Shops that run their machine tools unattended use an arm to carry round pallets between a rack and the machine. The arm needs a fork gripper that takes a pallet by the groove in its edge, centres it, lifts it and sets it down, among coolant mist and fine chips. If the air fails or someone presses the emergency stop, the pallet must stay in the fork.

Dealers sell the gripper and fit it at the customer's shop. They must be able to renew the seals that face the coolant with hand tools. The arm changes grippers by itself, so this one must fit the existing lock and store.

The maker machines precision parts in small batches. Tools made for one product must stay small and simple, and one fitter builds each unit at a bench.

| Need | Target or limit |
|---|---|
| Yearly volume | 150 |
| Pallet | rim 156 mm across; groove 7.2 mm wide, 144 mm across its floor |
| Payload | 40 kg, lifted at 2 m/s², swung at 90°/s on a 2 m radius |
| Closing force | 350 N on each side at 6 bar |
| Supply | air at 6 bar, 5 at worst, 7 at most, through a valve and piloted check valves on the arm; 24 V DC for signals |
| Signals | "open" and "pallet seated"; neither when the fork is empty or badly entered |
| Open fork | mouth at least 7 mm clear of the pallet on each side; at most 225 mm wide overall |
| Height | at most 65 mm |
| Arm face to pallet centre | at most 280 mm |
| Mass | at most 5 kg |
| Arm lock | takes two 20 mm pins, 42 mm apart, and draws each in with 5 kN; has two 10 mm locating pins 100 mm apart, 6.5 mm lower; two 4 mm air ports; four contacts |
| Store | two pins 104.6 mm apart, entering 14.5 mm seats from the pallet's side |

---

**What the pallet does to the fork**

Lifting puts 40 × (9.81 + 2) = 472 N on the fork, or 236 N a finger. With the pallet centre 253 mm from the arm face, that is 119 N·m at the lock, and at most 126 N·m with the gripper's own weight. The swing pulls the pallet outward with 40 × 1.57² × 2 = 197 N.

**Straight jaws, not swinging fingers**

Swinging fingers need only two pivots. But a finger has to leave the groove near its root as well as at its tip. The root needs 11 mm of sideways travel, 51 mm ahead of a pivot in the front face. The tip, 148 mm ahead, then swings out 32 mm, and the open fork is about 237 mm wide. Pivots 22 mm further back bring it to 225 mm with nothing to spare. Jaws that slide straight open to 201 mm.

**Four places centre the pallet**

A full arc would touch wherever its errors put it. I let each finger centre at two places. A root pad bears on the groove's floor 57° behind the pallet's centre, and a land bears on the rim 17° to 24° ahead of it. Between them the finger stands clear. A 7 mm rib enters the 7.2 mm groove and carries the weight.

The root pad sets the stroke. Its far edge lies at 61° and 72 mm radius. Moved out 10 mm, it is still at 77.3 mm, inside the 78 mm rim; moved 14 mm, it is at 79.7 mm. The fingers seat 2 mm before their stops, so that the force goes into the pallet. Stroke is therefore 16 mm.

**One cylinder and a double wedge**

One piston moves one wedge, whose two 45° ribs drive both jaws in step. A 30° ramp gives 1.7 times the force, but needs 28 mm of piston travel. Guide and cylinder then each grow 12 mm, and the reach goes to 276 mm. That is within the 280 allowed, but tilts the lock with 11 N·m more. I take the shorter fork and the lower closing force. At 45° the guide is 28 mm deep: 11 mm of wedge, 16 mm of stroke and 0.5 mm at each end.

The bore is 50 mm and the rod 16 mm. Air on the rod side closes with 1,762 mm² × 0.6 MPa = 1,057 N, and a spring adds 474 N on the pallet. Without friction each jaw gets half, 766 N. With friction of 0.1 at wedge, posts and guides I estimate 350 N, before the seals take their share. A 45 mm bore cuts this to about 300 N. A 63 mm bore, with the same 0.7 mm wider entry and 4.15 mm walls, makes the body 72 mm high, over the limit.

**Holding without air**

A wedge that locks by friction of 0.1 needs a slope of 1 in 10, so 160 mm of piston travel. A spring fits inside the cup-shaped piston instead: 4.6 mm wire, 20.6 N/mm, 433 N closed and 762 N open. Its highest shear is about 864 MPa, so it is shot peened. Open, it has 7.1 mm left before it goes solid. With piston, rod, spring and body each 2 mm shorter, only 5.1 mm would be left. About 6 mm is usual, and the pallet hangs on this spring when the air is gone. The arm's piloted check valves also trap the air.

The outward pull cams the jaws apart at the lands. The rim then bears on each land's far end, at 24°. Without any friction, air and spring hold 2 × 766 × tan 24° = 682 N. Without air, even a spring 5% weak, the most I can allow, holds 0.95 × 2 × 237 × tan 24° = 200 N. Were the lands to end at 21°, a full spring alone would hold 2 × 237 × tan 21° = 182 N and rely on some friction. That won't do for a 40 kg pallet, so I accept fingers 4 mm longer and a mouth 0.9 mm narrower on each side.

**Guiding the jaws**

Each jaw is 16MnCr5, case hardened and ground, with a head and a tongue. The tongues pass above and below the wedge. They run in a channel in the 7075 body, closed by a ground steel front plate. Two posts in the channel support the tongues' inner faces and keep the wedge from turning. Guided length is 60 mm on the pallet and 46 mm open. Play is 0.06 mm less 0.025 mm of coating. This lets the pallet centre droop about 0.035 × 133 / 32 = 0.15 mm.

**Fingers and adapters**

The finger is 42CrMo4, 14 mm thick and alike above and below, so one piece serves both sides. About 80% of the grip acts at the land, 83 mm from the thinnest part of the neck. There 282 N × 83 mm on a 9.25 × 14 mm section gives about 117 MPa, or 285 MPa at 7 bar without friction.

A C45 adapter joins finger to jaw. The finger sits on its inner side. Grip presses it on the adapter's front edge, and the rear M4 screw holds the other end with up to 854 × 81.5 / 26.5 = 2.6 kN. Between adapter and jaw, grip pulls on four M4 screws. At 7 bar without friction the front pair takes 854 × 144 / 40 = 3.1 kN each, against about 5.6 kN of preload. Two dowels, 14.5 mm apart, can take the payload's 31 N·m as 2.2 kN each, 110 MPa in shear.

**Lock, store, air and signals**

The body is 89 mm wide to pass between the store pins' seats, whose inner edges are 90.1 mm apart. Behind it a 124 mm coupling block carries the seats and covers the cylinder. A steel rear plate takes the lock's pull and wear. Inside its chamfer, its lower edge bears 28.7 mm below the clamping pins, so 126 N·m needs 4.4 kN to keep it from tipping; the lock gives 10 kN.

Air runs in drillings through plate and block, with O-rings at the joints. A bought position sensor reads a ring magnet on the piston. Its windows are "open" at 15 to 16 mm of stroke and "seated" within 0.4 mm of 2 mm. An empty fork stops at 0 mm, and ribs caught on the rim stall at 5 to 8 mm; both give no signal. The sensor's lead lies in one loop in the block, and no cable or hose crosses a moving joint.

**Making 150 a year**

Every working face needs cutting, so castings would save little here. Apart from the spring, metal pieces are milled or turned from solid, and wearing steel faces are hardened, most of them also ground. This asks for open channels and bores that a tool can reach from one side. The only mould is a two-plate one for the jaw seals.

**Assembly and seal change**

Wedge and jaws go into the channel together from the front, and the plate closes it. Spring and piston go in from behind under a press, then block, sensor, rear plate and contacts. Forks go on last, tightened on a master pallet.

The jaw seals snap in from outside. A dealer takes off four screws a side, lifts the fork away and changes them with the guide shut. The fork must then be aligned on a master pallet again.

**Check**

- Pallet and lock fit: met by size, with a 7 mm rib in the 7.2 mm groove, 20 mm pins 42 mm apart, and 10 mm bushes 100 mm apart and 6.5 mm lower. The places of the lock's ports and contacts are to be checked on its drawing.
- Store: the seats fit, but the adapters stand in line with them. Pins and bracket must go into the 65.5 mm behind the adapters; the buyer must give their length, and the fit is to be tested.
- Payload of 40 kg: to be tested in lifting and swinging.
- Closing force of 350 N: missed by estimate. Seals may take 90 N of the piston's 1,531 N, which leaves 350 × 1,441 / 1,531 = 329 N. A 53 mm bore would give about 360 N in a body 62 mm high. This change is still to be made, and the force to be tested.
- Air at 5 bar: to be tested. Opening has 982 − 762 = 220 N left, of which seals may take 90 N; a spring 10% strong takes another 76 N.
- Air at 7 bar: met, with about 5 MPa in the cylinder wall beside the sensor's bore, where 7075-T6 yields near 500 MPa, and 0.4 kN on each of the cover's M8 screws, against about 15 kN of preload.
- Pallet held without air: by the sum above, a spring 5% weak holds 200 N with no friction, against a pull of 197 N. That is hardly any margin; to be tested. Braking the swing in an emergency stop also pushes the pallet sideways against one finger, and so against the spring; the buyer must say how hard the arm brakes, and the sum must be done again.
- Signals: met by the windows; to be taught on each unit.
- Mouth: met, 7.3 mm a side against 7 mm. The root pads clear the rim by only 1.7 mm, so the arm must approach accurately.
- Open width 201 of 225 mm, height 59 of 65 mm, reach 253 of 280 mm: met.
- Mass: 4.3 kg by estimate; to be weighed.
- Seal change with hand tools: met for the jaw seals, with a master pallet at hand. The piston seal needs a press, because of the spring.
- Coolant mist and chips: a lip seal and a felt wiper close the gap round each jaw, and a sintered plug filters the vent; not shown until run in mist and chips.
- Tooling: met, with one two-plate mould.
- Volume: 150 a year is about three a week; machining and bench hours are still to be worked out.

design.py (build123d, millimetres) builds the pieces and their assembly, and ends with product, the parts list, where each made piece names the folder of its shop programs. Its other words: bodies: what moves as one, the first standing still; joins: how the copies of a body hold; joints: a tree, each at 0 in the pose drawn; stops: copies that meet at the end of a range; loops: pins that close a linkage; springs: their two ends; cables: drawn only; order: each copy with the way it comes from, and how far; show: about six seconds of the product at work; stands: false if it is held, hung or bolted down; mounted: what a wall, door or bench holds; along: threaded on before the wire is fixed; part_of: the larger machine; carries: the load of its use; yearly: how many are made in a year; spec: the ratings, loads, sizes and flows of such a product; drives: what moves each axis; tools: tool points with their payload. Part 1 of 2:

FILE: design.py
"""Fork gripper of a pallet changer: an air cylinder pulls a double wedge, which closes two jaws on a round pallet."""

import math
from collections import namedtuple

from build123d import *


# x runs across the jaws and y back from the front plate's face; heights count from the cylinder's axis.
RIGHT, LEFT, BACK, FRONT, UP, DOWN = (1, 0, 0), (-1, 0, 0), (0, 1, 0), (0, -1, 0), (0, 0, 1), (0, 0, -1)
SIDES = (1, -1)
PITCH = {2.5: 0.45, 3: 0.5, 4: 0.7, 5: 0.8, 6: 1.0, 8: 1.25}
TAP_DRILL = {3: 2.5, 4: 3.3, 5: 4.2, 6: 5, 8: 6.8}
DRILL_POINT = 118
EDGE = 0.3
LEAD_IN = 0.5

# A set of like holes. kind: "drilled", "flat" (flat floor), "reamed" or "tapped"; pilot: depth of the drill under a reamer or tap.
Holes = namedtuple("Holes", "kind mouths way d depth pilot", defaults=[0])

# Pallet and stroke
PALLET_D = 156
PALLET_GROOVE_D = 144  # floor of the groove that the fingers' ribs enter, taken as 7.2 wide
PALLET_Y = -114
PAYLOAD_KG = 40
STROKE = 16  # of the piston and of each jaw
SEAT_STROKE = 2  # the fingers seat the pallet this far from closed

# Body and front plate
BODY_W, BODY_H, BODY_END = 89, 59, 95.5
AXIS_Z = BODY_H / 2
PLATE_T = 5
PLATE_SCREWS = [(s * x, t * 22) for t in SIDES for s in SIDES for x in (10.5, 36)]
PLATE_SINK_D = 13.5  # for ISO 10642 M6
GUIDE_DEPTH, GUIDE_H = 28, 34  # jaw channel
GUIDE_END = PLATE_T + GUIDE_DEPTH
GUIDE_Y = PLATE_T + GUIDE_DEPTH / 2
GLAND_X, GLAND_W, GLAND_DEPTH, GLAND_R = 40, 3.7, 2, 4  # the guide ends at this groove for the jaw's wiper and seal
GLAND_LIP = 0.5  # the rings snap in over it from outside; it stands 1.5 clear of the jaw and bears nothing

# Cylinder
BORE_D, BORE_START = 50, 45
ENTRY_D, ENTRY_Y, ENTRY_ANGLE = 50.7, 82, 30  # leads the piston seal past the inlet and into the bore
ENTRY_L = (ENTRY_D - BORE_D) / 2 / math.tan(math.radians(ENTRY_ANGLE))
SPRING_SEAT_D, SPRING_SEAT_Y = 43.5, 38.5
COVER_GROOVE_D, COVER_GROOVE_W = 55, 2  # for O-ring 52 x 1.5 in the coupling block, which is the cylinder's cover
COVER_POCKET_D, COVER_POCKET_DEPTH = 22, 7  # clears the piston's boss and screw
ROD_D, ROD_PLAY = 16, 0.08  # pressing the bush in takes 0.03 of the play
BUSH_D, BUSH_L, BUSH_PRESS = 22, 5.2, 0.06
BUSH_HEAD_D, BUSH_HEAD_L = 31.5, 12  # also centres the spring
BUSH_GROOVE_D, BUSH_GROOVE_W, BUSH_GROOVE_AT = 19.4, 2.6, 7  # for O-ring 16 x 2
BUSH_SEAL_D = 26  # seat of O-ring 22 x 1.5 under the head
PISTON_Y = BORE_START + STROKE
PISTON_L, PISTON_PLAY = 34, 0.2  # anodising takes 0.05 of the play
CUP_D, CUP_DEPTH = 42.6, 30  # spring pocket
WAIST_D, WAIST_AT = 46.5, 19  # leaves a ring of air at the opening inlet
PISTON_BOSS_D, PISTON_BOSS_L = 20, 2  # under the piston screw
PILOT_DEPTH, PISTON_HOLE_D = 1, 8.4  # seat of the rod's end
SCREW_SEAL_D = 12  # seat of O-ring 9 x 1.5 round the piston screw
PISTON_GROOVE_D, PISTON_GROOVE_W, PISTON_GROOVE_AT = 45.6, 3.3, 11  # for O-ring 45 x 2.5
MAGNET_D, MAGNET_BORE, MAGNET_T, MAGNET_PLAY = 49, 43, 2.5, 0.2
ROD_END = PISTON_Y + CUP_DEPTH + PILOT_DEPTH
# 20.6 N/mm: 435 N closed, 475 N on the pallet, 765 N open. With its ends ground it is solid at 29.4, which is 7.1 short of its least room.
# It is shot peened, and must give at least 450 N on the pallet.
SPRING_D, SPRING_WIRE, SPRING_COILS, SPRING_FREE = 41.5, 4.6, 4.4, 73.5
SPRING_FITTED = PISTON_Y + CUP_DEPTH - SPRING_SEAT_Y

# Double wedge and base jaws
WEDGE_ANGLE = 45
WEDGE_W, WEDGE_L, WEDGE_HUB, WEDGE_H = 23, 11, 16.3, 25.4
WEDGE_PLAY = 0.08  # between the posts; anodising takes 0.025 of it
WEDGE_Y = 27  # its middle when closed
WEDGE_FRONT, WEDGE_BACK = WEDGE_Y - WEDGE_L / 2, WEDGE_Y + WEDGE_L / 2
RAMP_X, RAMP_W, RAMP_PLAY, RAMP_ROOT_R = 7, 7, 0.06, 0.5  # a rib of the wedge and its slot
JAW_END = 48
JAW_HEAD, JAW_TIP = 22.5, -22  # the tongue lies between these
JAW_PLAY, JAW_CHAMFER, JAW_ROOT_R = 0.06, 1, 1  # anodising takes 0.025 of the play
TONGUE_Z, SLOT_FLOOR_Z = 8.3, 13.2
# Two posts stand in the channel. They close each tongue's way on its fourth side, and the wedge runs between them and cannot turn.
POST_END, POST_H, POST_GAP = 21.2, 2 * TONGUE_Z - JAW_PLAY, 1  # air and grease pass through the gap under the front plate
POST_W, POST_X = POST_END - WEDGE_W / 2, (POST_END + WEDGE_W / 2) / 2
SEAL_T, SEAL_LIP, SEAL_LIP_ROOT, SEAL_HEEL, SEAL_BEAD = 2.1, 0.25, 0.85, 0.8, 0.3
SEAL_SQUEEZE, SEAL_GRIP = 0.22, 0.15  # of the lip on the jaw and of the bead in the groove: 15% together
WIPER_T, WIPER_SQUEEZE = 1.5, 0.35  # oiled felt behind the seal

# Adapters
ADAPTER_T, ADAPTER_LIP = 12, 2.3
ADAPTER_OUT = JAW_END + ADAPTER_T
ADAPTER_FRONT, ADAPTER_BACK, LIP_END = -32.5, 30, -1
ADAPTER_TOP, ADAPTER_BOTTOM = 28, -16.5
ADAPTER_CHIN_Z, ADAPTER_HEEL_Y, ADAPTER_R = 7, 5.5, 2
JAW_SCREW_YS, JAW_SCREW_Z = (11, 25.5), 10
JAW_SCREWS = [(y, t * JAW_SCREW_Z) for y in JAW_SCREW_YS for t in SIDES]
SPARE_HOLE = (-9.5, 3)
ADAPTER_SINK_D, ADAPTER_SINK = 7.4, 8
DOWEL_D, DOWEL_L = 5, 12

# Fingers
FINGER_Z, FINGER_T, FINGER_PLAY = 18, 14, 0.03
ROOT_X, ROOT_END = 27.5, -0.5
FINGER_OUT, FINGER_TIP, TIP_CHAMFER = 84.5, -148, 5
NECK_Y, NECK_ANGLE, NECK_R = -36, 50, 9
ARC_OFFSET = 5
ARC_CENTRE = (-ARC_OFFSET, PALLET_Y)
RELIEF_R, RIB_R = 81.5, 78
RIB_T, PAD_CHAMFER, PAD_BLEND_R = 7, 1, 4.5
RIB_ROOT_R = 0.5  # keeps the hardened rib from cracking off
# The pallet lies on ribs and pads, and is centred at four places that are cut to its own circles: the root pads bear on
# the floor of its groove, and a land at the tip of each relief bears on its rim. Between them the reliefs stand 0.5 clear.
SEAT_CENTRE = (-SEAT_STROKE, PALLET_Y)
PAD_R, LAND_R = PALLET_GROOVE_D / 2, PALLET_D / 2
ROOT_PAD_ANGLE, ROOT_PAD_TOP, ROOT_PAD_FOOT = 57, 4, 7.5  # degrees: its middle, and half of its top and foot
LAND_FOOT, LAND_START, LAND_END = -12, -17, -24  # degrees; the land stands 0.7 proud of the relief
TIP_PAD_END, TIP_PAD_FOOT = -103, 12  # the straight pad ends at this y, and its foot at this angle
TIP_PAD_GAP = 0.2  # to the groove's floor: this pad bears the weight and leaves the centring to the land
TIP_PAD_X = PAD_R + TIP_PAD_GAP - SEAT_STROKE
TIP_STEP_START, TIP_STEP_END = -136, -140  # between these y the rib's edge steps in to the land's end; a straight one would cut the land off at 22 degrees
INDEX_X, INDEX_SEAT_D = 75.5, 10
ROOT_DOWEL_Y, ROOT_SCREW_PITCH = -16.5, 21
ROOT_SCREW_YS = [ROOT_DOWEL_Y - s * ROOT_SCREW_PITCH / 2 for s in SIDES]
ADAPTER_SCREWS = JAW_SCREWS + [(y, FINGER_Z) for y in ROOT_SCREW_YS]

# Stop screws
STOP_D, STOP_NOSE_D, STOP_NOSE_L, STOP_HEX, STOP_HEX_T = 6, 7, 3.3, 10, 3.2
STOP_L, STOP_THREAD_L = 35, 10.5

# Coupling block and rear plate
BLOCK_W, BLOCK_END = 124, 126
HOOD_END, HOOD_LEFT, HOOD_Z = 132.5, -16, 17.5  # the lip over the rear plate
REAR_END, REAR_TOP = 139, 11.5
REAR_T = REAR_END - BLOCK_END
BLOCK_T = BLOCK_END - BODY_END
PARKING = [(s * 52.3, -14.2) for s in SIDES]  # stepped seats for the pins of the gripper store
BLOCK_SCREWS, BLOCK_SINK = [(s * 37, t * 20.5) for s in SIDES for t in SIDES], 9
BLOCK_DOWELS, BLOCK_DOWEL_D, BLOCK_DOWEL_L = [(s * 24, 23) for s in SIDES], 6, 16
REAR_SCREWS, REAR_SINK = [(s * x, z) for x, z in ((40, 4.5), (53, -22)) for s in SIDES], 6.5
# The arm draws each stud in with 5 kN, by two wedge slides that bear flat on its flank with 63 MPa. The payload, lifted at 2 m/s2,
# tilts with 126 N m: 8.2 kN keep the whole face shut, and 4.4 kN keep it from tipping about its heel.
STUDS = [(s * 21, -0.5) for s in SIDES]
# The bushes alone locate, on a round and a diamond pin. They lie off the studs' line, so the gripper goes on one way only.
LOCATORS = [(s * 50, -7) for s in SIDES]
LOCATOR_BORE = 10.02  # closes to 10 H7 for the arm's pins when the bush is pressed in
LOCATOR_D, LOCATOR_L, LOCATOR_PRESS = 16, 12.8, 0.03
SPIGOT_D, SPIGOT_L, SPIGOT_PLAY = 18, 4, 0.06  # the bush's collar: shut in between plate and block, it locates them
STUD_D, STUD_L, STUD_PILOT_L, STUD_NOSE = 20, 26, 6, 1.5  # 20 mm clamping pin, free in the 20.4 bore of the arm's lock
STUD_NECK_D, STUD_NECK_L = 14, 4
STUD_NECK_AT = STUD_PILOT_L + (STUD_D - STUD_NECK_D) / 2
STUD_FOOT_D, STUD_FOOT_L, STUD_FOOT_PLAY = 14, 2.5, 0.04  # centres it in the rear plate
STUD_BORE, STUD_SINK_D, STUD_SINK = 8.4, 13.5, 8.5  # for ISO 4762 M8

# Air ways: the upper one opens the jaws, the lower one closes them
OPEN_Z, CLOSE_Z = 8, -6
OPEN_CROSS_Y, CLOSE_CROSS_Y = 103, 110.5
OPEN_INLET_Y = 84
CLOSE_INLET_Y = 42
DUCT_X, PORT_X, OPEN_PORT_Z, DUCT_D = 35, 25, -19, 4
DUCTS = [(DUCT_X, OPEN_Z), (DUCT_X, CLOSE_Z)]
PORTS = [(PORT_X, OPEN_PORT_Z), (DUCT_X, CLOSE_Z)]  # O-rings in the arm's face seal them
FACE_SEAL_DEPTH = 1.15  # for a cord of 1.5
PLUG_HEX, PLUG_HEAD, PLUG_L = 8, 3.5, 5
PLUG_SINK = 5

# Sensor and contacts: they lie sunk in the underside
SWITCH_X, SWITCH_Z = -16.5, -26.5
SWITCH_D, SWITCH_L = 4, 22
MAGNET_Y = PISTON_Y + PISTON_L - MAGNET_T
SWITCH_Y = MAGNET_Y + (MAGNET_T - STROKE - SWITCH_L) / 2  # its middle lies at the middle of the magnet's travel
SWITCH_SCREW_D, SWITCH_SCREW_L, SWITCH_SCREW_AT = 2.5, 3, 10
C_SLOT_D, C_SLOT_MOUTH, C_SLOT_L = 4.3, 3, 25  # the usual C-slot for 4 mm switches
# The screw bears on the slot's floor and pushes the switch down onto its lips.
CLAMPED_Z = SWITCH_Z - (math.sqrt(C_SLOT_D ** 2 - C_SLOT_MOUTH ** 2) - math.sqrt(SWITCH_D ** 2 - C_SLOT_MOUTH ** 2)) / 2
SCREW_TIP_Z = SWITCH_Z + math.sqrt(C_SLOT_D ** 2 - (0.8 * SWITCH_SCREW_D) ** 2) / 2
BAY_LEFT, BAY_RIGHT, BAY_Y, BAY_R = -22.5, 19, 99, 4.5  # a pocket for the lead, which the rear plate closes
BAY_H, BAY_FLOOR, CABLE_WAY_W = 12.5, 1.5, 16  # the way in the rear plate is open below, for a finger on the plug's ring
CONTACT_W, CONTACT_H, CONTACT_T, CONTACT_R, CONTACT_PLAY = 32, 12, 6, 3.5, 0.4
CONTACT_Y, CONTACT_Z = REAR_END - CONTACT_T, BAY_H - AXIS_Z - (CONTACT_H + CONTACT_PLAY) / 2
CONTACT_SCREW_PITCH, CONTACT_SINK = 24, 3.5
CONTACT_SCREWS = [(s * CONTACT_SCREW_PITCH / 2, CONTACT_Z) for s in SIDES]
PAD_D, PAD_PITCH, PAD_SINK = 2.5, 3.5, 0.3
LEAD_D, LEAD_BEND_R, LEAD_LOOP_Y = 2.2, 7.5, 109
LEAD_PLUG_L, LEAD_NUT_D, LEAD_NUT_L, LEAD_THREAD_L = 18, 6.5, 6, 3.5
SOCKET_D, SOCKET_THREAD, SOCKET_DEPTH = 5, 0.5, 4.5  # M5 x 0.5 of IEC 61076-2-105


def at_y(y, points):
    return [(x, y, z) for x, z in points]


def at_x(x, points):
    return [(x, y, z) for y, z in points]


BODY_HOLES = {
    "front plate screws": Holes("tapped", at_y(PLATE_T, PLATE_SCREWS), BACK, 6, 13, 16),
    "block screws": Holes("tapped", at_y(BODY_END, BLOCK_SCREWS), FRONT, 8, 16, 20),
    "block dowels": Holes("reamed", at_y(BODY_END, BLOCK_DOWELS), FRONT, BLOCK_DOWEL_D - 0.02, BLOCK_DOWEL_L / 2, 10),
    "face seal seats": Holes("flat", at_y(BODY_END, DUCTS), FRONT, 11, FACE_SEAL_DEPTH),
    "opening duct": Holes("drilled", at_y(BODY_END, DUCTS[:1]), FRONT, DUCT_D, 15),
    "closing duct": Holes("drilled", at_y(BODY_END, DUCTS[1:]), FRONT, 7, 55),
    "sensor bore": Holes("drilled", [(SWITCH_X, BODY_END, SWITCH_Z)], FRONT, C_SLOT_D, C_SLOT_L),
    "grease hole and vent": Holes("tapped", [(s * 23.5, GUIDE_END, -AXIS_Z) for s in SIDES], UP, 5, 7, 25),
    "opening cross hole": Holes("tapped", [(BODY_W / 2, OPEN_INLET_Y, OPEN_Z)], LEFT, 5, 7, 9),
    "opening inlet": Holes("drilled", [(BODY_W / 2, OPEN_INLET_Y, OPEN_Z)], LEFT, 2.8, 22),
    "closing inlet": Holes("tapped", [(BODY_W / 2, CLOSE_INLET_Y, CLOSE_Z)], LEFT, 5, 9, 26),
}
PLATE_HOLES = {
    "screw holes": Holes("drilled", at_y(0, PLATE_SCREWS), BACK, 6.6, PLATE_T + 0.5),
}
JAW_HOLES = {
    "adapter screws": Holes("tapped", at_x(JAW_END, JAW_SCREWS), LEFT, 4, 7.2, 9.5),
    "adapter dowels": Holes("reamed", [(JAW_END, y, 0) for y in JAW_SCREW_YS], LEFT, DOWEL_D - 0.02, DOWEL_L / 2, 8),
}
WEDGE_HOLES = {
    "piston screw": Holes("tapped", [(0, ROD_END, 0)], FRONT, 8, 14.5, 18),
}
ADAPTER_HOLES = {
    "screw holes": Holes("drilled", at_x(ADAPTER_OUT, ADAPTER_SCREWS), LEFT, 4.3, ADAPTER_T + 0.5),
    "counterbores": Holes("flat", at_x(ADAPTER_OUT, ADAPTER_SCREWS), LEFT, ADAPTER_SINK_D, ADAPTER_SINK),
    # Reamed H7, in which the m6 dowels sit without play, and only half way: the narrower drilled end keeps the dowel in.
    "dowel holes": Holes("reamed", at_x(JAW_END, [(JAW_SCREW_YS[1], 0), (ROOT_DOWEL_Y, FINGER_Z)]), RIGHT, DOWEL_D, 6.5, ADAPTER_T + 0.5),
    "spare hole": Holes("drilled", at_x(ADAPTER_OUT + ADAPTER_LIP, [SPARE_HOLE]), LEFT, DOWEL_D, ADAPTER_T + 2 * ADAPTER_LIP + 0.5),
    "blind dowel hole": Holes("reamed", [(JAW_END, JAW_SCREW_YS[0], 0)], RIGHT, DOWEL_D, 6.5, 8),
}
FINGER_HOLES = {
    "index pin hole": Holes("drilled", [(INDEX_X, PALLET_Y, RIB_T / 2)], DOWN, 5, RIB_T + 0.5),
    "root screws": Holes("tapped", [(JAW_END, y, 0) for y in ROOT_SCREW_YS], LEFT, 4, 11, 13),
    "root dowel": Holes("reamed", [(JAW_END, ROOT_DOWEL_Y, 0)], LEFT, DOWEL_D - 0.02, DOWEL_L / 2, 8),
    "stop thread": Holes("tapped", [(ROOT_X, ROOT_SCREW_YS[0], 0)], RIGHT, STOP_D, 9.5, 11.5),
    "tap clearance": Holes("drilled", [(ROOT_X, ROOT_SCREW_YS[1], 0)], RIGHT, 5, 10),
}
BLOCK_HOLES = {
    "parking seats": Holes("flat", at_y(BODY_END, PARKING), BACK, 14.5, 8.5),
    "parking pilots": Holes("flat", at_y(BODY_END, PARKING), BACK, 9, 13),
    "piston screw pocket": Holes("flat", [(0, BODY_END, 0)], BACK, COVER_POCKET_D, COVER_POCKET_DEPTH),
    "sensor way": Holes("drilled", [(SWITCH_X, BODY_END, SWITCH_Z)], BACK, C_SLOT_D, BLOCK_T + 0.5),
    "dowel holes": Holes("reamed", at_y(BODY_END, BLOCK_DOWELS), BACK, BLOCK_DOWEL_D + 0.02, 9, 11),
    "opening duct": Holes("drilled", at_y(BODY_END, DUCTS[:1]), BACK, DUCT_D, OPEN_CROSS_Y - BODY_END),
    "closing duct": Holes("drilled", at_y(BODY_END, DUCTS[1:]), BACK, DUCT_D, CLOSE_CROSS_Y - BODY_END),
    "screw holes": Holes("drilled", at_y(BODY_END, BLOCK_SCREWS), BACK, 9, BLOCK_T - BLOCK_SINK + 0.5),
    "counterbores": Holes("flat", at_y(HOOD_END, BLOCK_SCREWS), FRONT, 14, HOOD_END - BLOCK_END + BLOCK_SINK),
    "rear plate screws": Holes("tapped", at_y(BLOCK_END, REAR_SCREWS), FRONT, 6, 11.5, 14.5),
    "spigot seats": Holes("reamed", at_y(BLOCK_END, LOCATORS), FRONT, SPIGOT_D, SPIGOT_L + 0.5, SPIGOT_L + 1.5),
    "opening port": Holes("drilled", at_y(BLOCK_END, PORTS[:1]), FRONT, DUCT_D, BLOCK_END - OPEN_CROSS_Y),
    "closing port": Holes("drilled", at_y(BLOCK_END, PORTS[1:]), FRONT, DUCT_D, BLOCK_END - CLOSE_CROSS_Y),
    "cross holes": Holes("tapped", at_x(BLOCK_W / 2, [(OPEN_CROSS_Y, OPEN_Z), (CLOSE_CROSS_Y, CLOSE_Z)]), LEFT, 6, 13, 38.4),
    "riser": Holes("tapped", [(PORT_X, OPEN_CROSS_Y, -AXIS_Z)], UP, 6, 8, 38.2),
}
REAR_HOLES = {
    "screw holes": Holes("drilled", at_y(REAR_END, REAR_SCREWS), FRONT, 6.6, REAR_T + 0.5),
    "counterbores": Holes("flat", at_y(REAR_END, REAR_SCREWS), FRONT, 11, REAR_SINK),
    "stud seats": Holes("flat", at_y(REAR_END, STUDS), FRONT, STUD_FOOT_D, STUD_FOOT_L + 0.5),
    "stud screws": Holes("tapped", at_y(BLOCK_END, STUDS), BACK, 8, REAR_T, REAR_T + 2),
    "bush seats": Holes("reamed", at_y(BLOCK_END, LOCATORS), BACK, LOCATOR_D, REAR_T + 1, REAR_T + 2),
    "ports": Holes("drilled", at_y(BLOCK_END, PORTS), BACK, DUCT_D, REAR_T + 0.5),
    "face seal seats": Holes("flat", at_y(BLOCK_END, PORTS), BACK, 8, FACE_SEAL_DEPTH),
    "contact screws": Holes("tapped", at_y(BLOCK_END, CONTACT_SCREWS), BACK, 3, REAR_T - CONTACT_T + 1, REAR_T - CONTACT_T + 2),
}

ON_BASE = (Align.CENTER, Align.CENTER, Align.MIN)


def facing(origin, way):
    """A place whose z points along way."""
    return Plane(origin, x_dir=UP if way[0] else RIGHT, z_dir=way).location


def polar(r, angle, centre=ARC_CENTRE):
    """A point of the finger's plan, from the centre of its arcs or of the seated pallet."""
    return (centre[0] + r * math.cos(math.radians(angle)), centre[1] + r * math.sin(math.radians(angle)))


def pilot_d(holes):
    """The drill that goes before a tap or reamer."""
    return TAP_DRILL[holes.d] if holes.kind == "tapped" else round(holes.d) - (0.2 if holes.d < 13 else 0.5)


def point_l(d):
    return d / 2 / math.tan(math.radians(DRILL_POINT / 2))


def cut_holes(table):
    """Sinks each set of holes into the part that is being built."""
    for holes in table.values():
        d, depth = (pilot_d(holes), holes.pilot) if holes.pilot else (holes.d, holes.depth)
        r = holes.d / 2
        mouth = [(r + EDGE, 0), (r, EDGE)] if holes.kind == "reamed" else [(r, 0)]
        tip = depth + point_l(d) if holes.pilot or holes.kind == "drilled" else depth
        outline = dict.fromkeys([(0, 0), *mouth, (r, holes.depth), (d / 2, holes.depth), (d / 2, depth), (0, tip)])
        with BuildPart(mode=Mode.PRIVATE) as hole:
            revolve(half_section(*outline))
        with Locations(*[facing(place, holes.way) for place in holes.mouths]):
            add(hole.part, mode=Mode.SUBTRACT)


def half_section(*points):
    """The half section of a round shape about z, from points (radius, z)."""
    with BuildSketch(Plane.XZ) as section:
        with BuildLine():
            Polyline(*points, close=True)
        make_face()
    return section.sketch


def band(inner_d, outer_d, start, width):
    """The half section of a plain ring or groove."""
    return half_section((inner_d / 2, start), (outer_d / 2, start), (outer_d / 2, start + width), (inner_d / 2, start + width))


def rims(piece, *circles):
    """The round edges with these (diameter, z)."""
    return [edge for edge in piece.edges().filter_by(GeomType.CIRCLE)
            if any(math.dist((2 * edge.radius, edge.arc_center.Z), circle) < 1e-4 for circle in circles)]


def jaw_section(grow=0.0):
    """The jaw's cross-section: depth along x, height along y."""
    with BuildSketch() as section:
        Rectangle(GUIDE_DEPTH - JAW_PLAY + 2 * grow, GUIDE_H - JAW_PLAY + 2 * grow)
        chamfer(section.vertices(), JAW_CHAMFER + grow * (2 - math.sqrt(2)))
    return section.sketch


def gland_section(grow=0.0):
    with BuildSketch() as section:
        RectangleRounded(GUIDE_DEPTH + 2 * (GLAND_DEPTH + grow), GUIDE_H + 2 * (GLAND_DEPTH + grow), GLAND_R + grow)
    return section.sketch


def cut_glands():
    """The groove round each jaw, and the lip before it, run on unbroken from the body into the front plate."""
    groove, lip, mouth = gland_section(), gland_section(-GLAND_LIP), gland_section(EDGE - GLAND_LIP)
    for s in SIDES:
        start, edge, side = (Plane.YZ.offset(s * x) * Pos(GUIDE_Y, 0) for x in (GLAND_X, BODY_W / 2 - EDGE, BODY_W / 2))
        extrude(start * groove, s * GLAND_W, mode=Mode.SUBTRACT)
        extrude(start * lip, s * (BODY_W / 2 - GLAND_X), mode=Mode.SUBTRACT)
        loft([edge * lip, side * mouth], ruled=True, mode=Mode.SUBTRACT)


def bay_section():
    with BuildSketch(Plane.XZ.offset(-BLOCK_END)) as section:
        with Locations((BAY_LEFT, BAY_FLOOR - AXIS_Z)):
            RectangleRounded(BAY_RIGHT - BAY_LEFT, BAY_H - BAY_FLOOR, BAY_R, align=Align.MIN)
    return section.sketch


def notch(width):
    """An opening in the rear plate's lower edge, on the coupling face."""
    with BuildSketch(Plane.XZ.offset(-REAR_END)) as outline:
        with Locations((0, -AXIS_Z)):
            RectangleRounded(width, 2 * BAY_H, CONTACT_R)
    return outline.sketch


def ramp_plane(side, z):
    """Square to the upper or lower rib of the wedge, with y pointing away from the hub."""
    return Plane(Rotation(0, 0 if side > 0 else 180, 0) * Location((RAMP_X, WEDGE_Y, z), WEDGE_ANGLE) * Plane.YZ.location)


def make_body():
    seal_y = SPRING_SEAT_Y - FACE_SEAL_DEPTH
    cylinder = half_section(
        (0, GUIDE_END), (BUSH_D / 2, GUIDE_END), (BUSH_D / 2, seal_y - EDGE), (BUSH_D / 2 + EDGE, seal_y),
        (BUSH_SEAL_D / 2, seal_y), (BUSH_SEAL_D / 2, SPRING_SEAT_Y),
        (SPRING_SEAT_D / 2, SPRING_SEAT_Y), (SPRING_SEAT_D / 2, BORE_START), (BORE_D / 2, BORE_START),
        (BORE_D / 2, ENTRY_Y - ENTRY_L), (ENTRY_D / 2, ENTRY_Y),
        (ENTRY_D / 2, BODY_END - EDGE), (ENTRY_D / 2 + EDGE, BODY_END), (0, BODY_END))
    with BuildPart() as body:
        with BuildSketch(Plane.XZ.offset(-PLATE_T)):
            Rectangle(BODY_W, BODY_H)
        extrude(amount=PLATE_T - BODY_END)
        chamfer(body.edges().filter_by(Axis.Y, reverse=True), EDGE)
        with BuildSketch(Plane.YZ.offset(-BODY_W / 2)):
            with Locations((PLATE_T, 0)):
                Rectangle(GUIDE_DEPTH, GUIDE_H, align=(Align.MIN, Align.CENTER))
            with Locations((PLATE_T + LEAD_IN / 2, 0)):
                Trapezoid(GUIDE_H + 2 * LEAD_IN, LEAD_IN, 45, rotation=-90)
        extrude(amount=BODY_W, mode=Mode.SUBTRACT)
        with BuildSketch(Plane.XZ.offset(-GUIDE_END)):
            with GridLocations(2 * POST_X, 0, 2, 1):
                Rectangle(POST_W, POST_H)
        extrude(amount=GUIDE_DEPTH - POST_GAP)
        chamfer(body.edges().filter_by_position(Axis.Y, PLATE_T + POST_GAP - 0.1, PLATE_T + POST_GAP + 0.1), LEAD_IN)
        cut_glands()
        revolve(facing((0, 0, 0), BACK) * cylinder, Axis.Y, mode=Mode.SUBTRACT)
        cut_holes(BODY_HOLES)
        with BuildSketch(Plane.XY.offset(-AXIS_Z)):
            with Locations((SWITCH_X, BODY_END)):
                SlotOverall(2 * C_SLOT_L - C_SLOT_MOUTH, C_SLOT_MOUTH, rotation=90)
        extrude(amount=AXIS_Z + SWITCH_Z, mode=Mode.SUBTRACT)
    return body.part


def make_front_plate():
    with BuildPart() as plate:
        with BuildSketch(Plane.XZ):
            Rectangle(BODY_W, BODY_H)
        extrude(amount=-PLATE_T)
        chamfer(plate.edges().filter_by(Axis.Y, reverse=True), EDGE)
        cut_holes(PLATE_HOLES)
        with Locations(Plane.XZ):
            with Locations(*PLATE_SCREWS):
                CounterSinkHole(PLATE_HOLES["screw holes"].d / 2, PLATE_SINK_D / 2, counter_sink_angle=90)
        cut_glands()
    return plate.part


def jaw_plan(grow=0.0):
    """The jaw from above, with the corners of the tongue's tip taken off."""
    with BuildSketch() as plan:
        with Locations((JAW_TIP, GUIDE_Y)):
            Rectangle(JAW_END - JAW_TIP, GUIDE_DEPTH - JAW_PLAY + 2 * grow, align=(Align.MIN, Align.CENTER))
        chamfer(plan.vertices().group_by(Axis.X)[0], LEAD_IN + grow)
    return plan.sketch


def make_base_jaw():
    """A full head that passes the seals, and a tongue with the slot for one rib of the wedge."""
    section, plan = jaw_section(), jaw_plan()
    with BuildPart() as jaw:
        extrude(Plane.YZ.offset(JAW_TIP) * Pos(GUIDE_Y, 0) * section, JAW_END - JAW_TIP)
        chamfer(jaw.edges().group_by(Axis.X)[-1], LEAD_IN)  # leads the wiper and the seal on
        extrude(plan, GUIDE_H, both=True, mode=Mode.INTERSECT)
        with BuildSketch(Plane.XZ) as step:
            with Locations((JAW_HEAD, TONGUE_Z)):
                Rectangle(BODY_W, GUIDE_H, align=Align.MAX)
            fillet(step.vertices(), JAW_ROOT_R)
            Polygon((JAW_TIP, TONGUE_Z), (JAW_TIP + LEAD_IN, TONGUE_Z), (JAW_TIP, TONGUE_Z + LEAD_IN), align=None)  # leads the tip onto the far post
        extrude(amount=-GUIDE_END, mode=Mode.SUBTRACT)
        with BuildSketch(ramp_plane(1, TONGUE_Z)) as slot:
            Rectangle(RAMP_W, SLOT_FLOOR_Z - TONGUE_Z, align=(Align.CENTER, Align.MIN))
            fillet(slot.vertices().group_by(Axis.Y)[-1], RAMP_ROOT_R)
            Trapezoid(RAMP_W + 2 * RAMP_ROOT_R, RAMP_ROOT_R, 45, align=(Align.CENTER, Align.MIN))
        extrude(amount=GUIDE_H + RAMP_W, both=True, mode=Mode.SUBTRACT)
        cut_holes(JAW_HOLES)
    return jaw.part


def make_wedge():
    """The hub runs between the body's posts, clear of the jaws' tongues; its two ribs slant opposite ways."""
    with BuildPart() as wedge:
        with Locations((0, WEDGE_Y, 0)):
            Box(WEDGE_W, WEDGE_L, WEDGE_HUB)
        for s in SIDES:
            with BuildSketch(ramp_plane(s, WEDGE_HUB / 2)) as rib:
                Rectangle(RAMP_W - RAMP_PLAY, (WEDGE_H - WEDGE_HUB) / 2, align=(Align.CENTER, Align.MIN))
                Rectangle(2 * RAMP_W, WEDGE_HUB / 4, align=(Align.CENTER, Align.MAX))
                fillet(rib.vertices().sort_by_distance((0, 0))[:2], RAMP_ROOT_R)
            extrude(amount=WEDGE_W, both=True)
        with Locations((0, WEDGE_Y, 0)):
            Box(WEDGE_W - WEDGE_PLAY, WEDGE_L, WEDGE_H, mode=Mode.INTERSECT)
        with BuildSketch(Plane.XZ.offset(-WEDGE_BACK)):
            Circle((ROD_D - ROD_PLAY) / 2)
        extrude(amount=WEDGE_BACK - ROD_END)
        fillet(wedge.edges().filter_by(GeomType.CIRCLE).group_by(SortBy.RADIUS)[-1].sort_by(Axis.Y)[0], RAMP_ROOT_R)
        chamfer(wedge.edges().sort_by(Axis.Y)[-1], LEAD_IN)
        cut_holes(WEDGE_HOLES)
    return wedge.part


def make_piston():
    """A cup over the spring; the rod's end is piloted in its floor."""
    d, seat, shoulder = BORE_D - PISTON_PLAY, MAGNET_BORE - MAGNET_PLAY, PISTON_L - MAGNET_T
    with BuildPart() as piston:
        revolve(band(PISTON_HOLE_D, d, 0, PISTON_L))
        revolve(band(PISTON_HOLE_D, PISTON_BOSS_D, PISTON_L, PISTON_BOSS_L))
        revolve(band(WAIST_D, BORE_D, WAIST_AT, PISTON_L), mode=Mode.SUBTRACT)
        Cylinder(CUP_D / 2, CUP_DEPTH, align=ON_BASE, mode=Mode.SUBTRACT)
        Cylinder(ROD_D / 2, CUP_DEPTH + PILOT_DEPTH, align=ON_BASE, mode=Mode.SUBTRACT)
        Cylinder(SCREW_SEAL_D / 2, CUP_DEPTH + PILOT_DEPTH + FACE_SEAL_DEPTH, align=ON_BASE, mode=Mode.SUBTRACT)
        revolve(band(PISTON_GROOVE_D, BORE_D, PISTON_GROOVE_AT, PISTON_GROOVE_W), mode=Mode.SUBTRACT)
        revolve(band(seat, BORE_D, shoulder, MAGNET_T), mode=Mode.SUBTRACT)
        chamfer(rims(piston, (d, 0), (d, WAIST_AT), (CUP_D, 0), (PISTON_BOSS_D, PISTON_L + PISTON_BOSS_L)), LEAD_IN)
        chamfer(rims(piston, (seat, PISTON_L), (ROD_D, CUP_DEPTH)), EDGE)
    return piston.part


def make_rod_bush():
    seat = BUSH_D + BUSH_PRESS
    with BuildPart() as bush:
        revolve(band(ROD_D, BUSH_HEAD_D, 0, BUSH_HEAD_L))
        revolve(band(ROD_D, seat, -BUSH_L, BUSH_L))
        revolve(band(0, BUSH_GROOVE_D, BUSH_GROOVE_AT, BUSH_GROOVE_W), mode=Mode.SUBTRACT)
        chamfer(rims(bush, (ROD_D, -BUSH_L), (seat, -BUSH_L), (BUSH_HEAD_D, BUSH_HEAD_L)), LEAD_IN)
    return bush.part


def make_closing_spring():
    with BuildPart() as spring:
        revolve(band(SPRING_D - 2 * SPRING_WIRE, SPRING_D, 0, SPRING_FITTED))
    return spring.part


def make_jaw_seal():
    """A ring with a thin lip on the jaw, and a bead on the groove's floor. Its flat face looks outward, and its heel gives way as it snaps in."""
    outside, bead, lip, heel = gland_section(), gland_section(SEAL_GRIP), jaw_section(-SEAL_SQUEEZE), jaw_section(SEAL_HEEL)
    with BuildPart() as seal:
        extrude(outside, SEAL_T)
        loft([bead, Pos(0, 0, SEAL_BEAD) * outside], ruled=True)
        extrude(lip, SEAL_LIP, mode=Mode.SUBTRACT)
        loft([Pos(0, 0, SEAL_LIP) * lip, Pos(0, 0, SEAL_LIP_ROOT) * heel], ruled=True, mode=Mode.SUBTRACT)
        extrude(Pos(0, 0, SEAL_LIP_ROOT) * heel, SEAL_T, mode=Mode.SUBTRACT)
    return seal.part


def make_jaw_wiper():
    outside, lip = gland_section(), jaw_section(-WIPER_SQUEEZE)
    with BuildPart() as wiper:
        extrude(outside, WIPER_T)
        extrude(lip, WIPER_T, mode=Mode.SUBTRACT)
    return wiper.part


def adapter_outline():
    with BuildSketch() as outline:
        Polygon((ADAPTER_FRONT, ADAPTER_CHIN_Z), (ADAPTER_HEEL_Y, ADAPTER_BOTTOM), (ADAPTER_BACK, ADAPTER_BOTTOM),
                (ADAPTER_BACK, ADAPTER_TOP), (ADAPTER_FRONT, ADAPTER_TOP), align=None)
        fillet(outline.vertices().group_by(Axis.X)[0], ADAPTER_R)
    return outline.sketch


def make_adapter_right():
    """The lips ahead of the body form a slot on each face; the inner one takes the finger's root and its bending load."""
    outline = adapter_outline()
    with BuildPart() as adapter:
        extrude(Plane.YZ.offset(JAW_END - ADAPTER_LIP) * outline, ADAPTER_T + 2 * ADAPTER_LIP)
        for x in (JAW_END - ADAPTER_LIP, ADAPTER_OUT):
            with BuildSketch(Plane.YZ.offset(x)):
                with Locations((LIP_END, 0)):
                    Rectangle(BODY_H, BODY_H, align=(Align.MIN, Align.CENTER))
                with Locations((LIP_END, FINGER_Z)):
                    Rectangle(BODY_H, FINGER_T, align=(Align.MAX, Align.CENTER))
            extrude(amount=ADAPTER_LIP, mode=Mode.SUBTRACT)
        cut_holes(ADAPTER_HOLES)
    return adapter.part


def make_adapter_left():
    right = make_adapter_right()
    with BuildPart() as adapter:
        mirror(right, about=Plane.YZ)
    return adapter.part


def finger_outline():
    """The plan at the rib: faceted outside, and inside the pallet's arc with a pad near each end."""
    elbow_y = NECK_Y - (FINGER_OUT - JAW_END) * math.tan(math.radians(NECK_ANGLE))
    tip_x = polar(LAND_R, LAND_END, SEAT_CENTRE)[0]
    root_angle = math.degrees(math.acos((ROOT_X + ARC_OFFSET) / RIB_R))
    pad_angle = (Vector(polar(PAD_R, ROOT_PAD_ANGLE, SEAT_CENTRE)) - Vector(ARC_CENTRE)).get_angle(Vector(RIGHT))
    feet = [polar(RIB_R, a) for a in (pad_angle + ROOT_PAD_FOOT, pad_angle - ROOT_PAD_FOOT, TIP_PAD_FOOT)]
    top = [polar(PAD_R, ROOT_PAD_ANGLE + s * ROOT_PAD_TOP, SEAT_CENTRE) for s in SIDES]
    with BuildSketch() as outline:
        with BuildLine():
            Polyline(feet[2], (TIP_PAD_X, TIP_PAD_END), (TIP_PAD_X, TIP_STEP_START), (tip_x, TIP_STEP_END),
                     (tip_x, FINGER_TIP), (FINGER_OUT - TIP_CHAMFER, FINGER_TIP),
                     (FINGER_OUT, FINGER_TIP + TIP_CHAMFER), (FINGER_OUT, elbow_y), (JAW_END, NECK_Y), (JAW_END, ROOT_END),
                     (ROOT_X, ROOT_END), polar(RIB_R, root_angle))
            RadiusArc(polar(RIB_R, root_angle), feet[0], RIB_R)
            Line(feet[0], top[0])
            RadiusArc(top[0], top[1], PAD_R)
            Line(top[1], feet[1])
            RadiusArc(feet[1], feet[2], RIB_R)
        make_face()
        fillet(outline.vertices().sort_by_distance((JAW_END, NECK_Y))[0], NECK_R)
        fillet([outline.vertices().sort_by_distance(foot)[0] for foot in feet], PAD_BLEND_R)
    return outline.sketch


def relief_wall(run_out=3):
    """The corners of the relief's wall, from clear of the root, over the land, to clear of the tip."""
    land = [polar(LAND_R, a, SEAT_CENTRE) for a in (LAND_START, LAND_END - 1)]  # cut past its end, which the tip's edge sets
    root_angle = math.degrees(math.acos((ROOT_X - run_out + ARC_OFFSET) / RELIEF_R))
    return [polar(RELIEF_R, root_angle), polar(RELIEF_R, LAND_FOOT), *land, (land[1][0], FINGER_TIP - run_out)]


def finger_relief():
    """What is taken off one face to leave the rib."""
    root, foot, land_start, land_end, tip = relief_wall()
    with BuildPart() as relief:
        with BuildSketch(Plane.XY.offset(RIB_T / 2)):
            with BuildLine():
                RadiusArc(root, foot, RELIEF_R)
                Line(foot, land_start)
                RadiusArc(land_start, land_end, LAND_R)
                Polyline(land_end, tip, (root[0], tip[1]), root)
            make_face()
        extrude(amount=FINGER_T, dir=UP)
        fillet(relief.edges().group_by(Axis.Z)[0], RIB_ROOT_R)
    return relief.part


def index_seat():
    with BuildPart() as seat:
        with Locations((INDEX_X, PALLET_Y, RIB_T / 2)):
            Cylinder(INDEX_SEAT_D / 2, FINGER_T, align=ON_BASE)
        fillet(seat.edges().group_by(Axis.Z)[0], RIB_ROOT_R)
    return seat.part


def make_finger():
    """Alike above and below, so that one piece serves both jaws."""
    outline, pockets = finger_outline(), (finger_relief(), index_seat())
    with BuildPart() as finger:
        extrude(outline, (FINGER_T - FINGER_PLAY) / 2, both=True)
        for pocket in pockets:
            add(pocket, mode=Mode.SUBTRACT)
            mirror(pocket, about=Plane.XY, mode=Mode.SUBTRACT)
        for s in SIDES:
            with Locations(Plane((*SEAT_CENTRE, s * (RIB_T / 2 - PAD_CHAMFER)), x_dir=LEFT, z_dir=(0, 0, s))):
                Cone(PAD_R, PAD_R + PAD_CHAMFER, PAD_CHAMFER, align=ON_BASE, mode=Mode.SUBTRACT)  # leads the pads into the pallet's groove
        cut_holes(FINGER_HOLES)
    return finger.part


def make_stop_screw():
    """The noses of the two meet when the gripper closes empty."""
    with BuildPart() as stop:
        Cylinder(STOP_D / 2, STOP_L, align=ON_BASE)
        Cylinder(STOP_NOSE_D / 2, STOP_NOSE_L, align=ON_BASE)
        with BuildSketch(Plane.XY.offset(STOP_NOSE_L)):
            RegularPolygon(STOP_HEX / 2, 6, major_radius=False)
        extrude(amount=STOP_HEX_T)
        chamfer(rims(stop, (STOP_D, STOP_L)), LEAD_IN)
        chamfer(rims(stop, (STOP_NOSE_D, 0)), EDGE)
    return stop.part


def make_coupling_block():
    """It is also the cylinder's cover."""
    bay, groove = bay_section(), band(COVER_GROOVE_D - 2 * COVER_GROOVE_W, COVER_GROOVE_D, BODY_END, FACE_SEAL_DEPTH)
    with BuildPart() as block:
        with BuildSketch(Plane.XZ.offset(-BODY_END)):
            Rectangle(BLOCK_W, BODY_H)
        extrude(amount=-BLOCK_T)
        chamfer(block.edges().group_by(Axis.Y)[0], EDGE)
        with BuildSketch(Plane.XZ.offset(-BLOCK_END)):
            with Locations((HOOD_LEFT, HOOD_Z)):
                Rectangle(BLOCK_W / 2 - HOOD_LEFT, AXIS_Z - HOOD_Z, align=Align.MIN)
        extrude(amount=BLOCK_END - HOOD_END)
        extrude(bay, BLOCK_END - BAY_Y, mode=Mode.SUBTRACT)
        revolve(facing((0, 0, 0), BACK) * groove, Axis.Y, mode=Mode.SUBTRACT)
        cut_holes(BLOCK_HOLES)
    return block.part


def make_rear_plate():
    with BuildPart() as plate:
        with BuildSketch(Plane.XZ.offset(-BLOCK_END)):
            with Locations((0, -AXIS_Z)):
                Rectangle(BLOCK_W, AXIS_Z + REAR_TOP, align=(Align.CENTER, Align.MIN))
        extrude(amount=-REAR_T)
        chamfer(plate.edges().filter_by(Axis.Y, reverse=True), EDGE)
        extrude(notch(CONTACT_W + CONTACT_PLAY), CONTACT_T, mode=Mode.SUBTRACT)
        extrude(notch(CABLE_WAY_W), REAR_T, mode=Mode.SUBTRACT)
        cut_holes(REAR_HOLES)
        chamfer([edge for edge in plate.edges().group_by(Axis.Y)[-1].filter_by(GeomType.CIRCLE) if math.isclose(2 * edge.radius, STUD_FOOT_D)], LEAD_IN)
    return plate.part


def make_coupling_stud():
    """The slides of the arm's lock pull on the 45 degree flank behind the head. A cap screw through it holds it down."""
    r, neck = STUD_D / 2, STUD_NECK_D / 2
    neck_end, foot = STUD_NECK_AT + STUD_NECK_L, STUD_FOOT_D - STUD_FOOT_PLAY
    with BuildPart() as stud:
        revolve(band(STUD_BORE, STUD_D, 0, STUD_L))
        revolve(band(STUD_BORE, foot, -STUD_FOOT_L, STUD_FOOT_L))
        revolve(half_section((r, STUD_PILOT_L), (neck, STUD_NECK_AT), (neck, neck_end), (r, neck_end + r - neck)), mode=Mode.SUBTRACT)
        revolve(band(0, STUD_SINK_D, STUD_L - STUD_SINK, STUD_SINK), mode=Mode.SUBTRACT)
        chamfer(rims(stud, (STUD_D, STUD_L)), STUD_NOSE)
        chamfer(rims(stud, (foot, -STUD_FOOT_L)), EDGE)
    return stud.part


def make_coupling_bush():
    seat, spigot = LOCATOR_D + LOCATOR_PRESS, SPIGOT_D - SPIGOT_PLAY
    with BuildPart() as bush:
        revolve(band(LOCATOR_BORE, seat, 0, LOCATOR_L))
        revolve(band(LOCATOR_BORE, spigot, -SPIGOT_L, SPIGOT_L))
        chamfer(rims(bush, (spigot, -SPIGOT_L), (LOCATOR_BORE, LOCATOR_L)), LEAD_IN)
        chamfer(rims(bush, (seat, LOCATOR_L)), EDGE)
    return bush.part


# Bought parts
CAP_HEADS = {3: (5.5, 2.5), 4: (7, 3), 6: (10, 5), 8: (13, 6)}  # ISO 4762: head and key
SET_KEYS = {2.5: 1.3, 5: 2.5, 6: 3}  # ISO 4026


def socket_screw(d, length, head, key, key_depth):
    """A shank toward -z under the head's half section, with a hexagon socket in its top."""
    top, lead = head[-1][1], d / 10
    with BuildPart() as screw:
        revolve(half_section((0, -length), (d / 2 - lead, -length), (d / 2, lead - length), *head, (0, top)))
        with BuildSketch(Plane.XY.offset(top)):
            RegularPolygon(key / 2, 6, major_radius=False)
        extrude(amount=-key_depth, mode=Mode.SUBTRACT)
    return screw.part


def make_cap_screw(d, length):
    head, key = CAP_HEADS[d]
    return socket_screw(d, length, [(d / 2, 0), (head / 2, 0), (head / 2, 0.9 * d), (head / 2 - 0.1 * d, d)], key, 0.55 * d)


def make_set_screw(d, length):
    return socket_screw(d, length, [(d / 2, 0)], SET_KEYS[d], 0.4 * d)


def make_plate_screw(d=6, length=16, head=13.44, key=4):
    return socket_screw(d, length, [(d / 2, (d - head) / 2), (head / 2, 0)], key, 0.44 * d)


def make_piston_screw(d=8, length=16, head=14, high=4.4, key=5):
    dome = [(d / 2, 0), (head / 2, 0), (head / 2, 0.15 * high), (0.45 * head, 0.4 * high), (0.22 * head, high)]
    return socket_screw(d, length, dome, key, 0.6 * high)


def make_dowel(d, length):
    with BuildPart() as dowel:
        Cylinder(d / 2, length, align=ON_BASE)
        chamfer(rims(dowel, (d, 0), (d, length)), LEAD_IN)
    return dowel.part


def make_piston_sensor():
    case = make_dowel(SWITCH_D, SWITCH_L)
    with BuildPart() as sensor:
        add(case)
        with Locations((0, 0, SWITCH_SCREW_AT)):
            Cylinder(SWITCH_SCREW_D / 2, 2 * SWITCH_D, rotation=(90, 0, 0), mode=Mode.SUBTRACT)
    return sensor.part


def make_o_ring(bore, cord):
    with BuildPart() as ring:
        Torus((bore + cord) / 2, cord / 2)
    return ring.part


def make_ring(d, bore, length):
    with BuildPart() as ring:
        revolve(band(bore, d, 0, length))
    return ring.part


def make_port_plug(d=5):
    with BuildPart() as plug:
        with BuildSketch():
            RegularPolygon(PLUG_HEX / 2, 6, major_radius=False)
        extrude(amount=PLUG_HEAD)
        chamfer(plug.edges().group_by(Axis.Z)[-1], EDGE)
        with BuildSketch():
            Circle(d / 2)
        extrude(amount=-PLUG_L)
    return plug.part


def make_lead_plug():
    """A threaded nose, a knurled ring and a moulded grip that relieves the lead."""
    with BuildPart() as plug:
        revolve(band(0, SOCKET_D, -LEAD_THREAD_L, LEAD_THREAD_L))
        Cylinder(LEAD_NUT_D / 2, LEAD_NUT_L, align=ON_BASE)
        with Locations((0, 0, LEAD_NUT_L)):
            Cone(0.45 * LEAD_NUT_D, 0.8 * LEAD_D, LEAD_PLUG_L - LEAD_NUT_L, align=ON_BASE)
    return plug.part

def make_contact_block():
    """Four pads toward the arm, and a socket behind."""
    with BuildPart() as block:
        with BuildSketch():
            RectangleRounded(CONTACT_W, CONTACT_H, CONTACT_R)
        extrude(amount=CONTACT_T)
        Cylinder(SOCKET_D / 2, SOCKET_DEPTH, align=ON_BASE, mode=Mode.SUBTRACT)
        with Locations((0, 0, CONTACT_T)):
            with GridLocations(CONTACT_SCREW_PITCH, 0, 2, 1):
                CounterBoreHole(1.7, 3, CONTACT_SINK)
            with GridLocations(PAD_PITCH, 0, 4, 1):
                Hole(PAD_D / 2, PAD_SINK)
    return block.part


def world(x, y, z):
    return [x, y, z + AXIS_Z]


def along(y, x=0, z=0):
    """The place of a round piece whose axis points to the back."""
    return facing(world(x, y, z), BACK)


def both_sides(x, points):
    """Places on the right jaw, then on the left, that point outward."""
    return [facing(world(s * x, y, z), (s, 0, 0)) for s in SIDES for y, z in points]


def copies(name, first, last):
    return [f"{name}-{k}" for k in range(first, last + 1)]


if __name__ == "__main__":
    on_axis, turned_over = Location(world(0, 0, 0)), Rotation(0, 180, 0)
    finger_level = Location(world(0, 0, FINGER_Z))
    wiper_seat = Plane.YZ.offset(GLAND_X).location * Location((GUIDE_Y, 0, 0))
    seal_seat = wiper_seat * Location((0, 0, GLAND_W), (180, 0, 0))
    grease_hole, vent_hole = BODY_HOLES["grease hole and vent"].mouths
    base_jaw, finger, stop_screw = make_base_jaw(), make_finger(), make_stop_screw()
    jaw_seal, jaw_wiper, coupling_stud, coupling_bush = make_jaw_seal(), make_jaw_wiper(), make_coupling_stud(), make_coupling_bush()
    plate_screw, adapter_screw, dowel = make_plate_screw(), make_cap_screw(4, 10), make_dowel(DOWEL_D, DOWEL_L)
    block_plug, body_plug, sensor_screw = make_set_screw(6, 6), make_set_screw(5, 5), make_set_screw(SWITCH_SCREW_D, SWITCH_SCREW_L)
    assembly = Compound(children=[
        on_axis * make_body(),  # Body-1
        on_axis * make_front_plate(),  # Front plate-1
        *[facing(world(x, 0, z), FRONT) * plate_screw for x, z in PLATE_SCREWS],  # Plate screw
        along(SPRING_SEAT_Y) * make_rod_bush(),  # Rod bush-1
        along(SPRING_SEAT_Y + BUSH_GROOVE_AT + BUSH_GROOVE_W / 2) * make_o_ring(ROD_D, 2),  # Rod seal-1
        along(SPRING_SEAT_Y - FACE_SEAL_DEPTH / 2) * make_o_ring(BUSH_D, 1.5),  # Bush seal-1
        along(SPRING_SEAT_Y) * make_closing_spring(),  # Closing spring-1
        on_axis * make_wedge(),  # Wedge-1
        along(PISTON_Y) * make_piston(),  # Piston-1
        along(PISTON_Y + PISTON_GROOVE_AT + PISTON_GROOVE_W / 2) * make_o_ring(45, 2.5),  # Piston seal-1
        along(ROD_END + FACE_SEAL_DEPTH / 2) * make_o_ring(9, 1.5),  # Rod end seal-1
        along(MAGNET_Y) * make_ring(MAGNET_D, MAGNET_BORE, MAGNET_T),  # Ring magnet-1
        along(PISTON_Y + PISTON_L + PISTON_BOSS_L) * make_piston_screw(),  # Piston screw-1
        along(BODY_END + FACE_SEAL_DEPTH / 2) * make_o_ring(52, 1.5),  # Cover seal-1
        on_axis * base_jaw,  # Base jaw-1
        on_axis * turned_over * base_jaw,  # Base jaw-2
        on_axis * seal_seat * jaw_seal,  # Jaw seal-1
        on_axis * turned_over * seal_seat * jaw_seal,  # Jaw seal-2
        on_axis * wiper_seat * jaw_wiper,  # Jaw wiper-1
        on_axis * turned_over * wiper_seat * jaw_wiper,  # Jaw wiper-2
        on_axis * make_adapter_right(),  # Adapter right-1
        on_axis * make_adapter_left(),  # Adapter left-1
        finger_level * finger,  # Finger-1
        finger_level * turned_over * finger,  # Finger-2
        *[place * stop_screw for place in both_sides(0, [(ROOT_SCREW_YS[0], FINGER_Z)])],  # Stop screw
        *[place * adapter_screw for place in both_sides(ADAPTER_OUT - ADAPTER_SINK, ADAPTER_SCREWS)],  # Adapter screw
        *[place * dowel for place in both_sides(JAW_END - DOWEL_L / 2, [(y, 0) for y in JAW_SCREW_YS])],  # Jaw dowel
        *[place * dowel for place in both_sides(JAW_END - DOWEL_L / 2, [(ROOT_DOWEL_Y, FINGER_Z)])],  # Finger dowel
        facing(world(BODY_W / 2, OPEN_INLET_Y, OPEN_Z), RIGHT) * make_port_plug(),  # Port plug-1
        facing(world(BODY_W / 2, CLOSE_INLET_Y, CLOSE_Z), RIGHT) * body_plug,  # Body plug-1
        facing(world(*grease_hole), DOWN) * body_plug,  # Grease plug-1
        facing(world(*vent_hole), UP) * make_ring(5, 2, PLUG_L),  # Vent-1
        along(SWITCH_Y, SWITCH_X, CLAMPED_Z) * make_piston_sensor(),  # Piston sensor-1
        facing(world(SWITCH_X, SWITCH_Y + SWITCH_SCREW_AT, SCREW_TIP_Z - SWITCH_SCREW_L), DOWN) * sensor_screw,  # Sensor screw-1
        on_axis * make_coupling_block(),  # Coupling block-1
        *[along(BODY_END - BLOCK_DOWEL_L / 2, x, z) * make_dowel(BLOCK_DOWEL_D, BLOCK_DOWEL_L) for x, z in BLOCK_DOWELS],  # Block dowel
        *[along(BLOCK_END - BLOCK_SINK, x, z) * make_cap_screw(8, 35) for x, z in BLOCK_SCREWS],  # Block screw
        *[facing(world(x - PLUG_SINK, y, z), RIGHT) * block_plug for x, y, z in BLOCK_HOLES["cross holes"].mouths],  # Block plug
        facing(world(*BLOCK_HOLES["riser"].mouths[0]), DOWN) * block_plug,  # Block plug-3
        *[along(BODY_END - FACE_SEAL_DEPTH / 2, x, z) * make_o_ring(8, 1.5) for x, z in DUCTS],  # Duct seal
        *[along(BLOCK_END + FACE_SEAL_DEPTH / 2, x, z) * make_o_ring(5, 1.5) for x, z in PORTS],  # Port seal
        on_axis * make_rear_plate(),  # Rear plate-1
        *[along(REAR_END - REAR_SINK, x, z) * make_cap_screw(6, 16) for x, z in REAR_SCREWS],  # Rear screw
        *[along(REAR_END, x, z) * coupling_stud for x, z in STUDS],  # Coupling stud
        *[along(REAR_END + STUD_L - STUD_SINK, x, z) * make_cap_screw(8, 30) for x, z in STUDS],  # Stud screw
        *[along(BLOCK_END, x, z) * coupling_bush for x, z in LOCATORS],  # Coupling bush
        along(CONTACT_Y, 0, CONTACT_Z) * make_contact_block(),  # Contact block-1
        *[along(REAR_END - CONTACT_SINK, x, z) * make_cap_screw(3, 8) for x, z in CONTACT_SCREWS],  # Contact screw
        facing(world(0, CONTACT_Y, CONTACT_Z), FRONT) * make_lead_plug(),  # Lead plug-1
    ])

ANODISED, PHOSPHATED = "#585858 anodised aluminium", "#585858 phosphated steel"
SLANT = math.radians(WEDGE_ANGLE)


def made(folder, material, finish):
    return {"folder": folder, "material": material, "finish": finish}


def put(names, way, travel):
    return {"put": names, "from": list(way), "travel": travel}


def fork_steps(k, side, way):
    """A finger is bolted to its adapter on the bench, and the two go onto the jaw."""
    inward, first = [-c for c in way], 6 * k - 5
    return [
        put(copies("Jaw dowel", 2 * k - 1, 2 * k), way, 20),
        {"group": f"{side} fork", "steps": [
            {"put": [f"Finger-{k}"]}, put([f"Finger dowel-{k}"], way, 60), put([f"Stop screw-{k}"], inward, 20),
            put([f"Adapter {side}-1"], way, 60), put(copies("Adapter screw", first + 4, first + 5), way, 60)]},
        put([f"@{side} fork"], way, 90),
        put(copies("Adapter screw", first, first + 3), way, 60)]


def lead_bend(centre_x, first, last, rise=0.0):
    """Places and headings along a right-hand bend of the lead, which climbs smoothly by rise."""
    r, run = LEAD_BEND_R, LEAD_BEND_R * math.radians(first - last)
    for angle in range(first, last - 1, -30):
        a, share = math.radians(angle), math.pi * (first - angle) / (first - last)
        yield ((centre_x + r * math.cos(a), LEAD_LOOP_Y + r * math.sin(a), CLAMPED_Z + rise * (1 - math.cos(share)) / 2),
               (math.sin(a), -math.cos(a), rise * math.pi * math.sin(share) / 2 / run))


def lead():
    """The sensor's lead, 100 mm with its plug, lies in one loop in the bay and passes under that plug."""
    path = [((SWITCH_X, SWITCH_Y + SWITCH_L, CLAMPED_Z), BACK), *lead_bend(SWITCH_X + LEAD_BEND_R, 180, 90),
            *lead_bend(LEAD_BEND_R, 90, -180, CONTACT_Z - CLAMPED_Z), ((0, CONTACT_Y - LEAD_PLUG_L, CONTACT_Z), BACK)]
    return {"d": LEAD_D, "finish": "black rubber", "through": [["housing", world(*place), way] for place, way in path]}


product = {
    "name": "Pallet changer fork gripper",
    "yearly": 150,
    "pieces": {
        "Body": made("body", "aluminium 7075-T6", ANODISED),
        "Front plate": made("front_plate", "steel C45", PHOSPHATED),
        "Base jaw": made("base_jaw", "case-hardening steel 16MnCr5", "blackened steel"),
        "Wedge": made("wedge", "case-hardening steel 16MnCr5", "steel"),
        "Piston": made("piston", "aluminium 6061-T6", "anodised aluminium"),
        "Rod bush": made("rod_bush", "phosphor bronze", "bronze"),
        "Closing spring": made("closing_spring", "spring steel", PHOSPHATED),
        "Jaw seal": made("jaw_seal", "rubber NBR", "black rubber"),
        "Jaw wiper": made("jaw_wiper", "felt", "grey felt"),
        "Adapter right": made("adapter_right", "steel C45", PHOSPHATED),
        "Adapter left": made("adapter_left", "steel C45", PHOSPHATED),
        "Finger": {**made("finger", "alloy steel 42CrMo4", PHOSPHATED), "threads": [
            {"male": False, "d": STOP_D, "pitch": PITCH[STOP_D], "from": [ROOT_X, ROOT_SCREW_YS[0], 0],
             "to": [ROOT_X + FINGER_HOLES["stop thread"].depth, ROOT_SCREW_YS[0], 0]}]},
        "Stop screw": {**made("stop_screw", "steel C45", PHOSPHATED), "threads": [
            {"male": True, "d": STOP_D, "pitch": PITCH[STOP_D], "from": [0, 0, STOP_L], "to": [0, 0, STOP_L - STOP_THREAD_L]}]},
        "Coupling block": made("coupling_block", "aluminium 7075-T6", ANODISED),
        "Rear plate": made("rear_plate", "steel C45", PHOSPHATED),
        "Coupling stud": made("coupling_stud", "case-hardening steel 16MnCr5", "blackened steel"),
        "Coupling bush": made("coupling_bush", "bearing steel 100Cr6", "blackened steel"),
        # Cap screws are class 12.9, the countersunk and button heads 10.9. All of these go in with thread locker.
        # Torques in N m: adapter 4.5, plate 8, rear 12, piston 12, block 25, stud 25, contacts 0.3. Air plugs and the front plate's joint take sealant.
        # The adapters go on degreased faces, and are tightened with the fingers weighted down on a master pallet.
        "Plate screw": {"bought": "ISO10642 M6x16", "finish": PHOSPHATED},
        "Adapter screw": {"bought": "ISO4762 M4x10", "finish": "blackened steel"},
        "Block screw": {"bought": "ISO4762 M8x35", "finish": "blackened steel"},
        "Stud screw": {"bought": "ISO4762 M8x30", "finish": "blackened steel"},
        "Rear screw": {"bought": "ISO4762 M6x16", "finish": "blackened steel"},
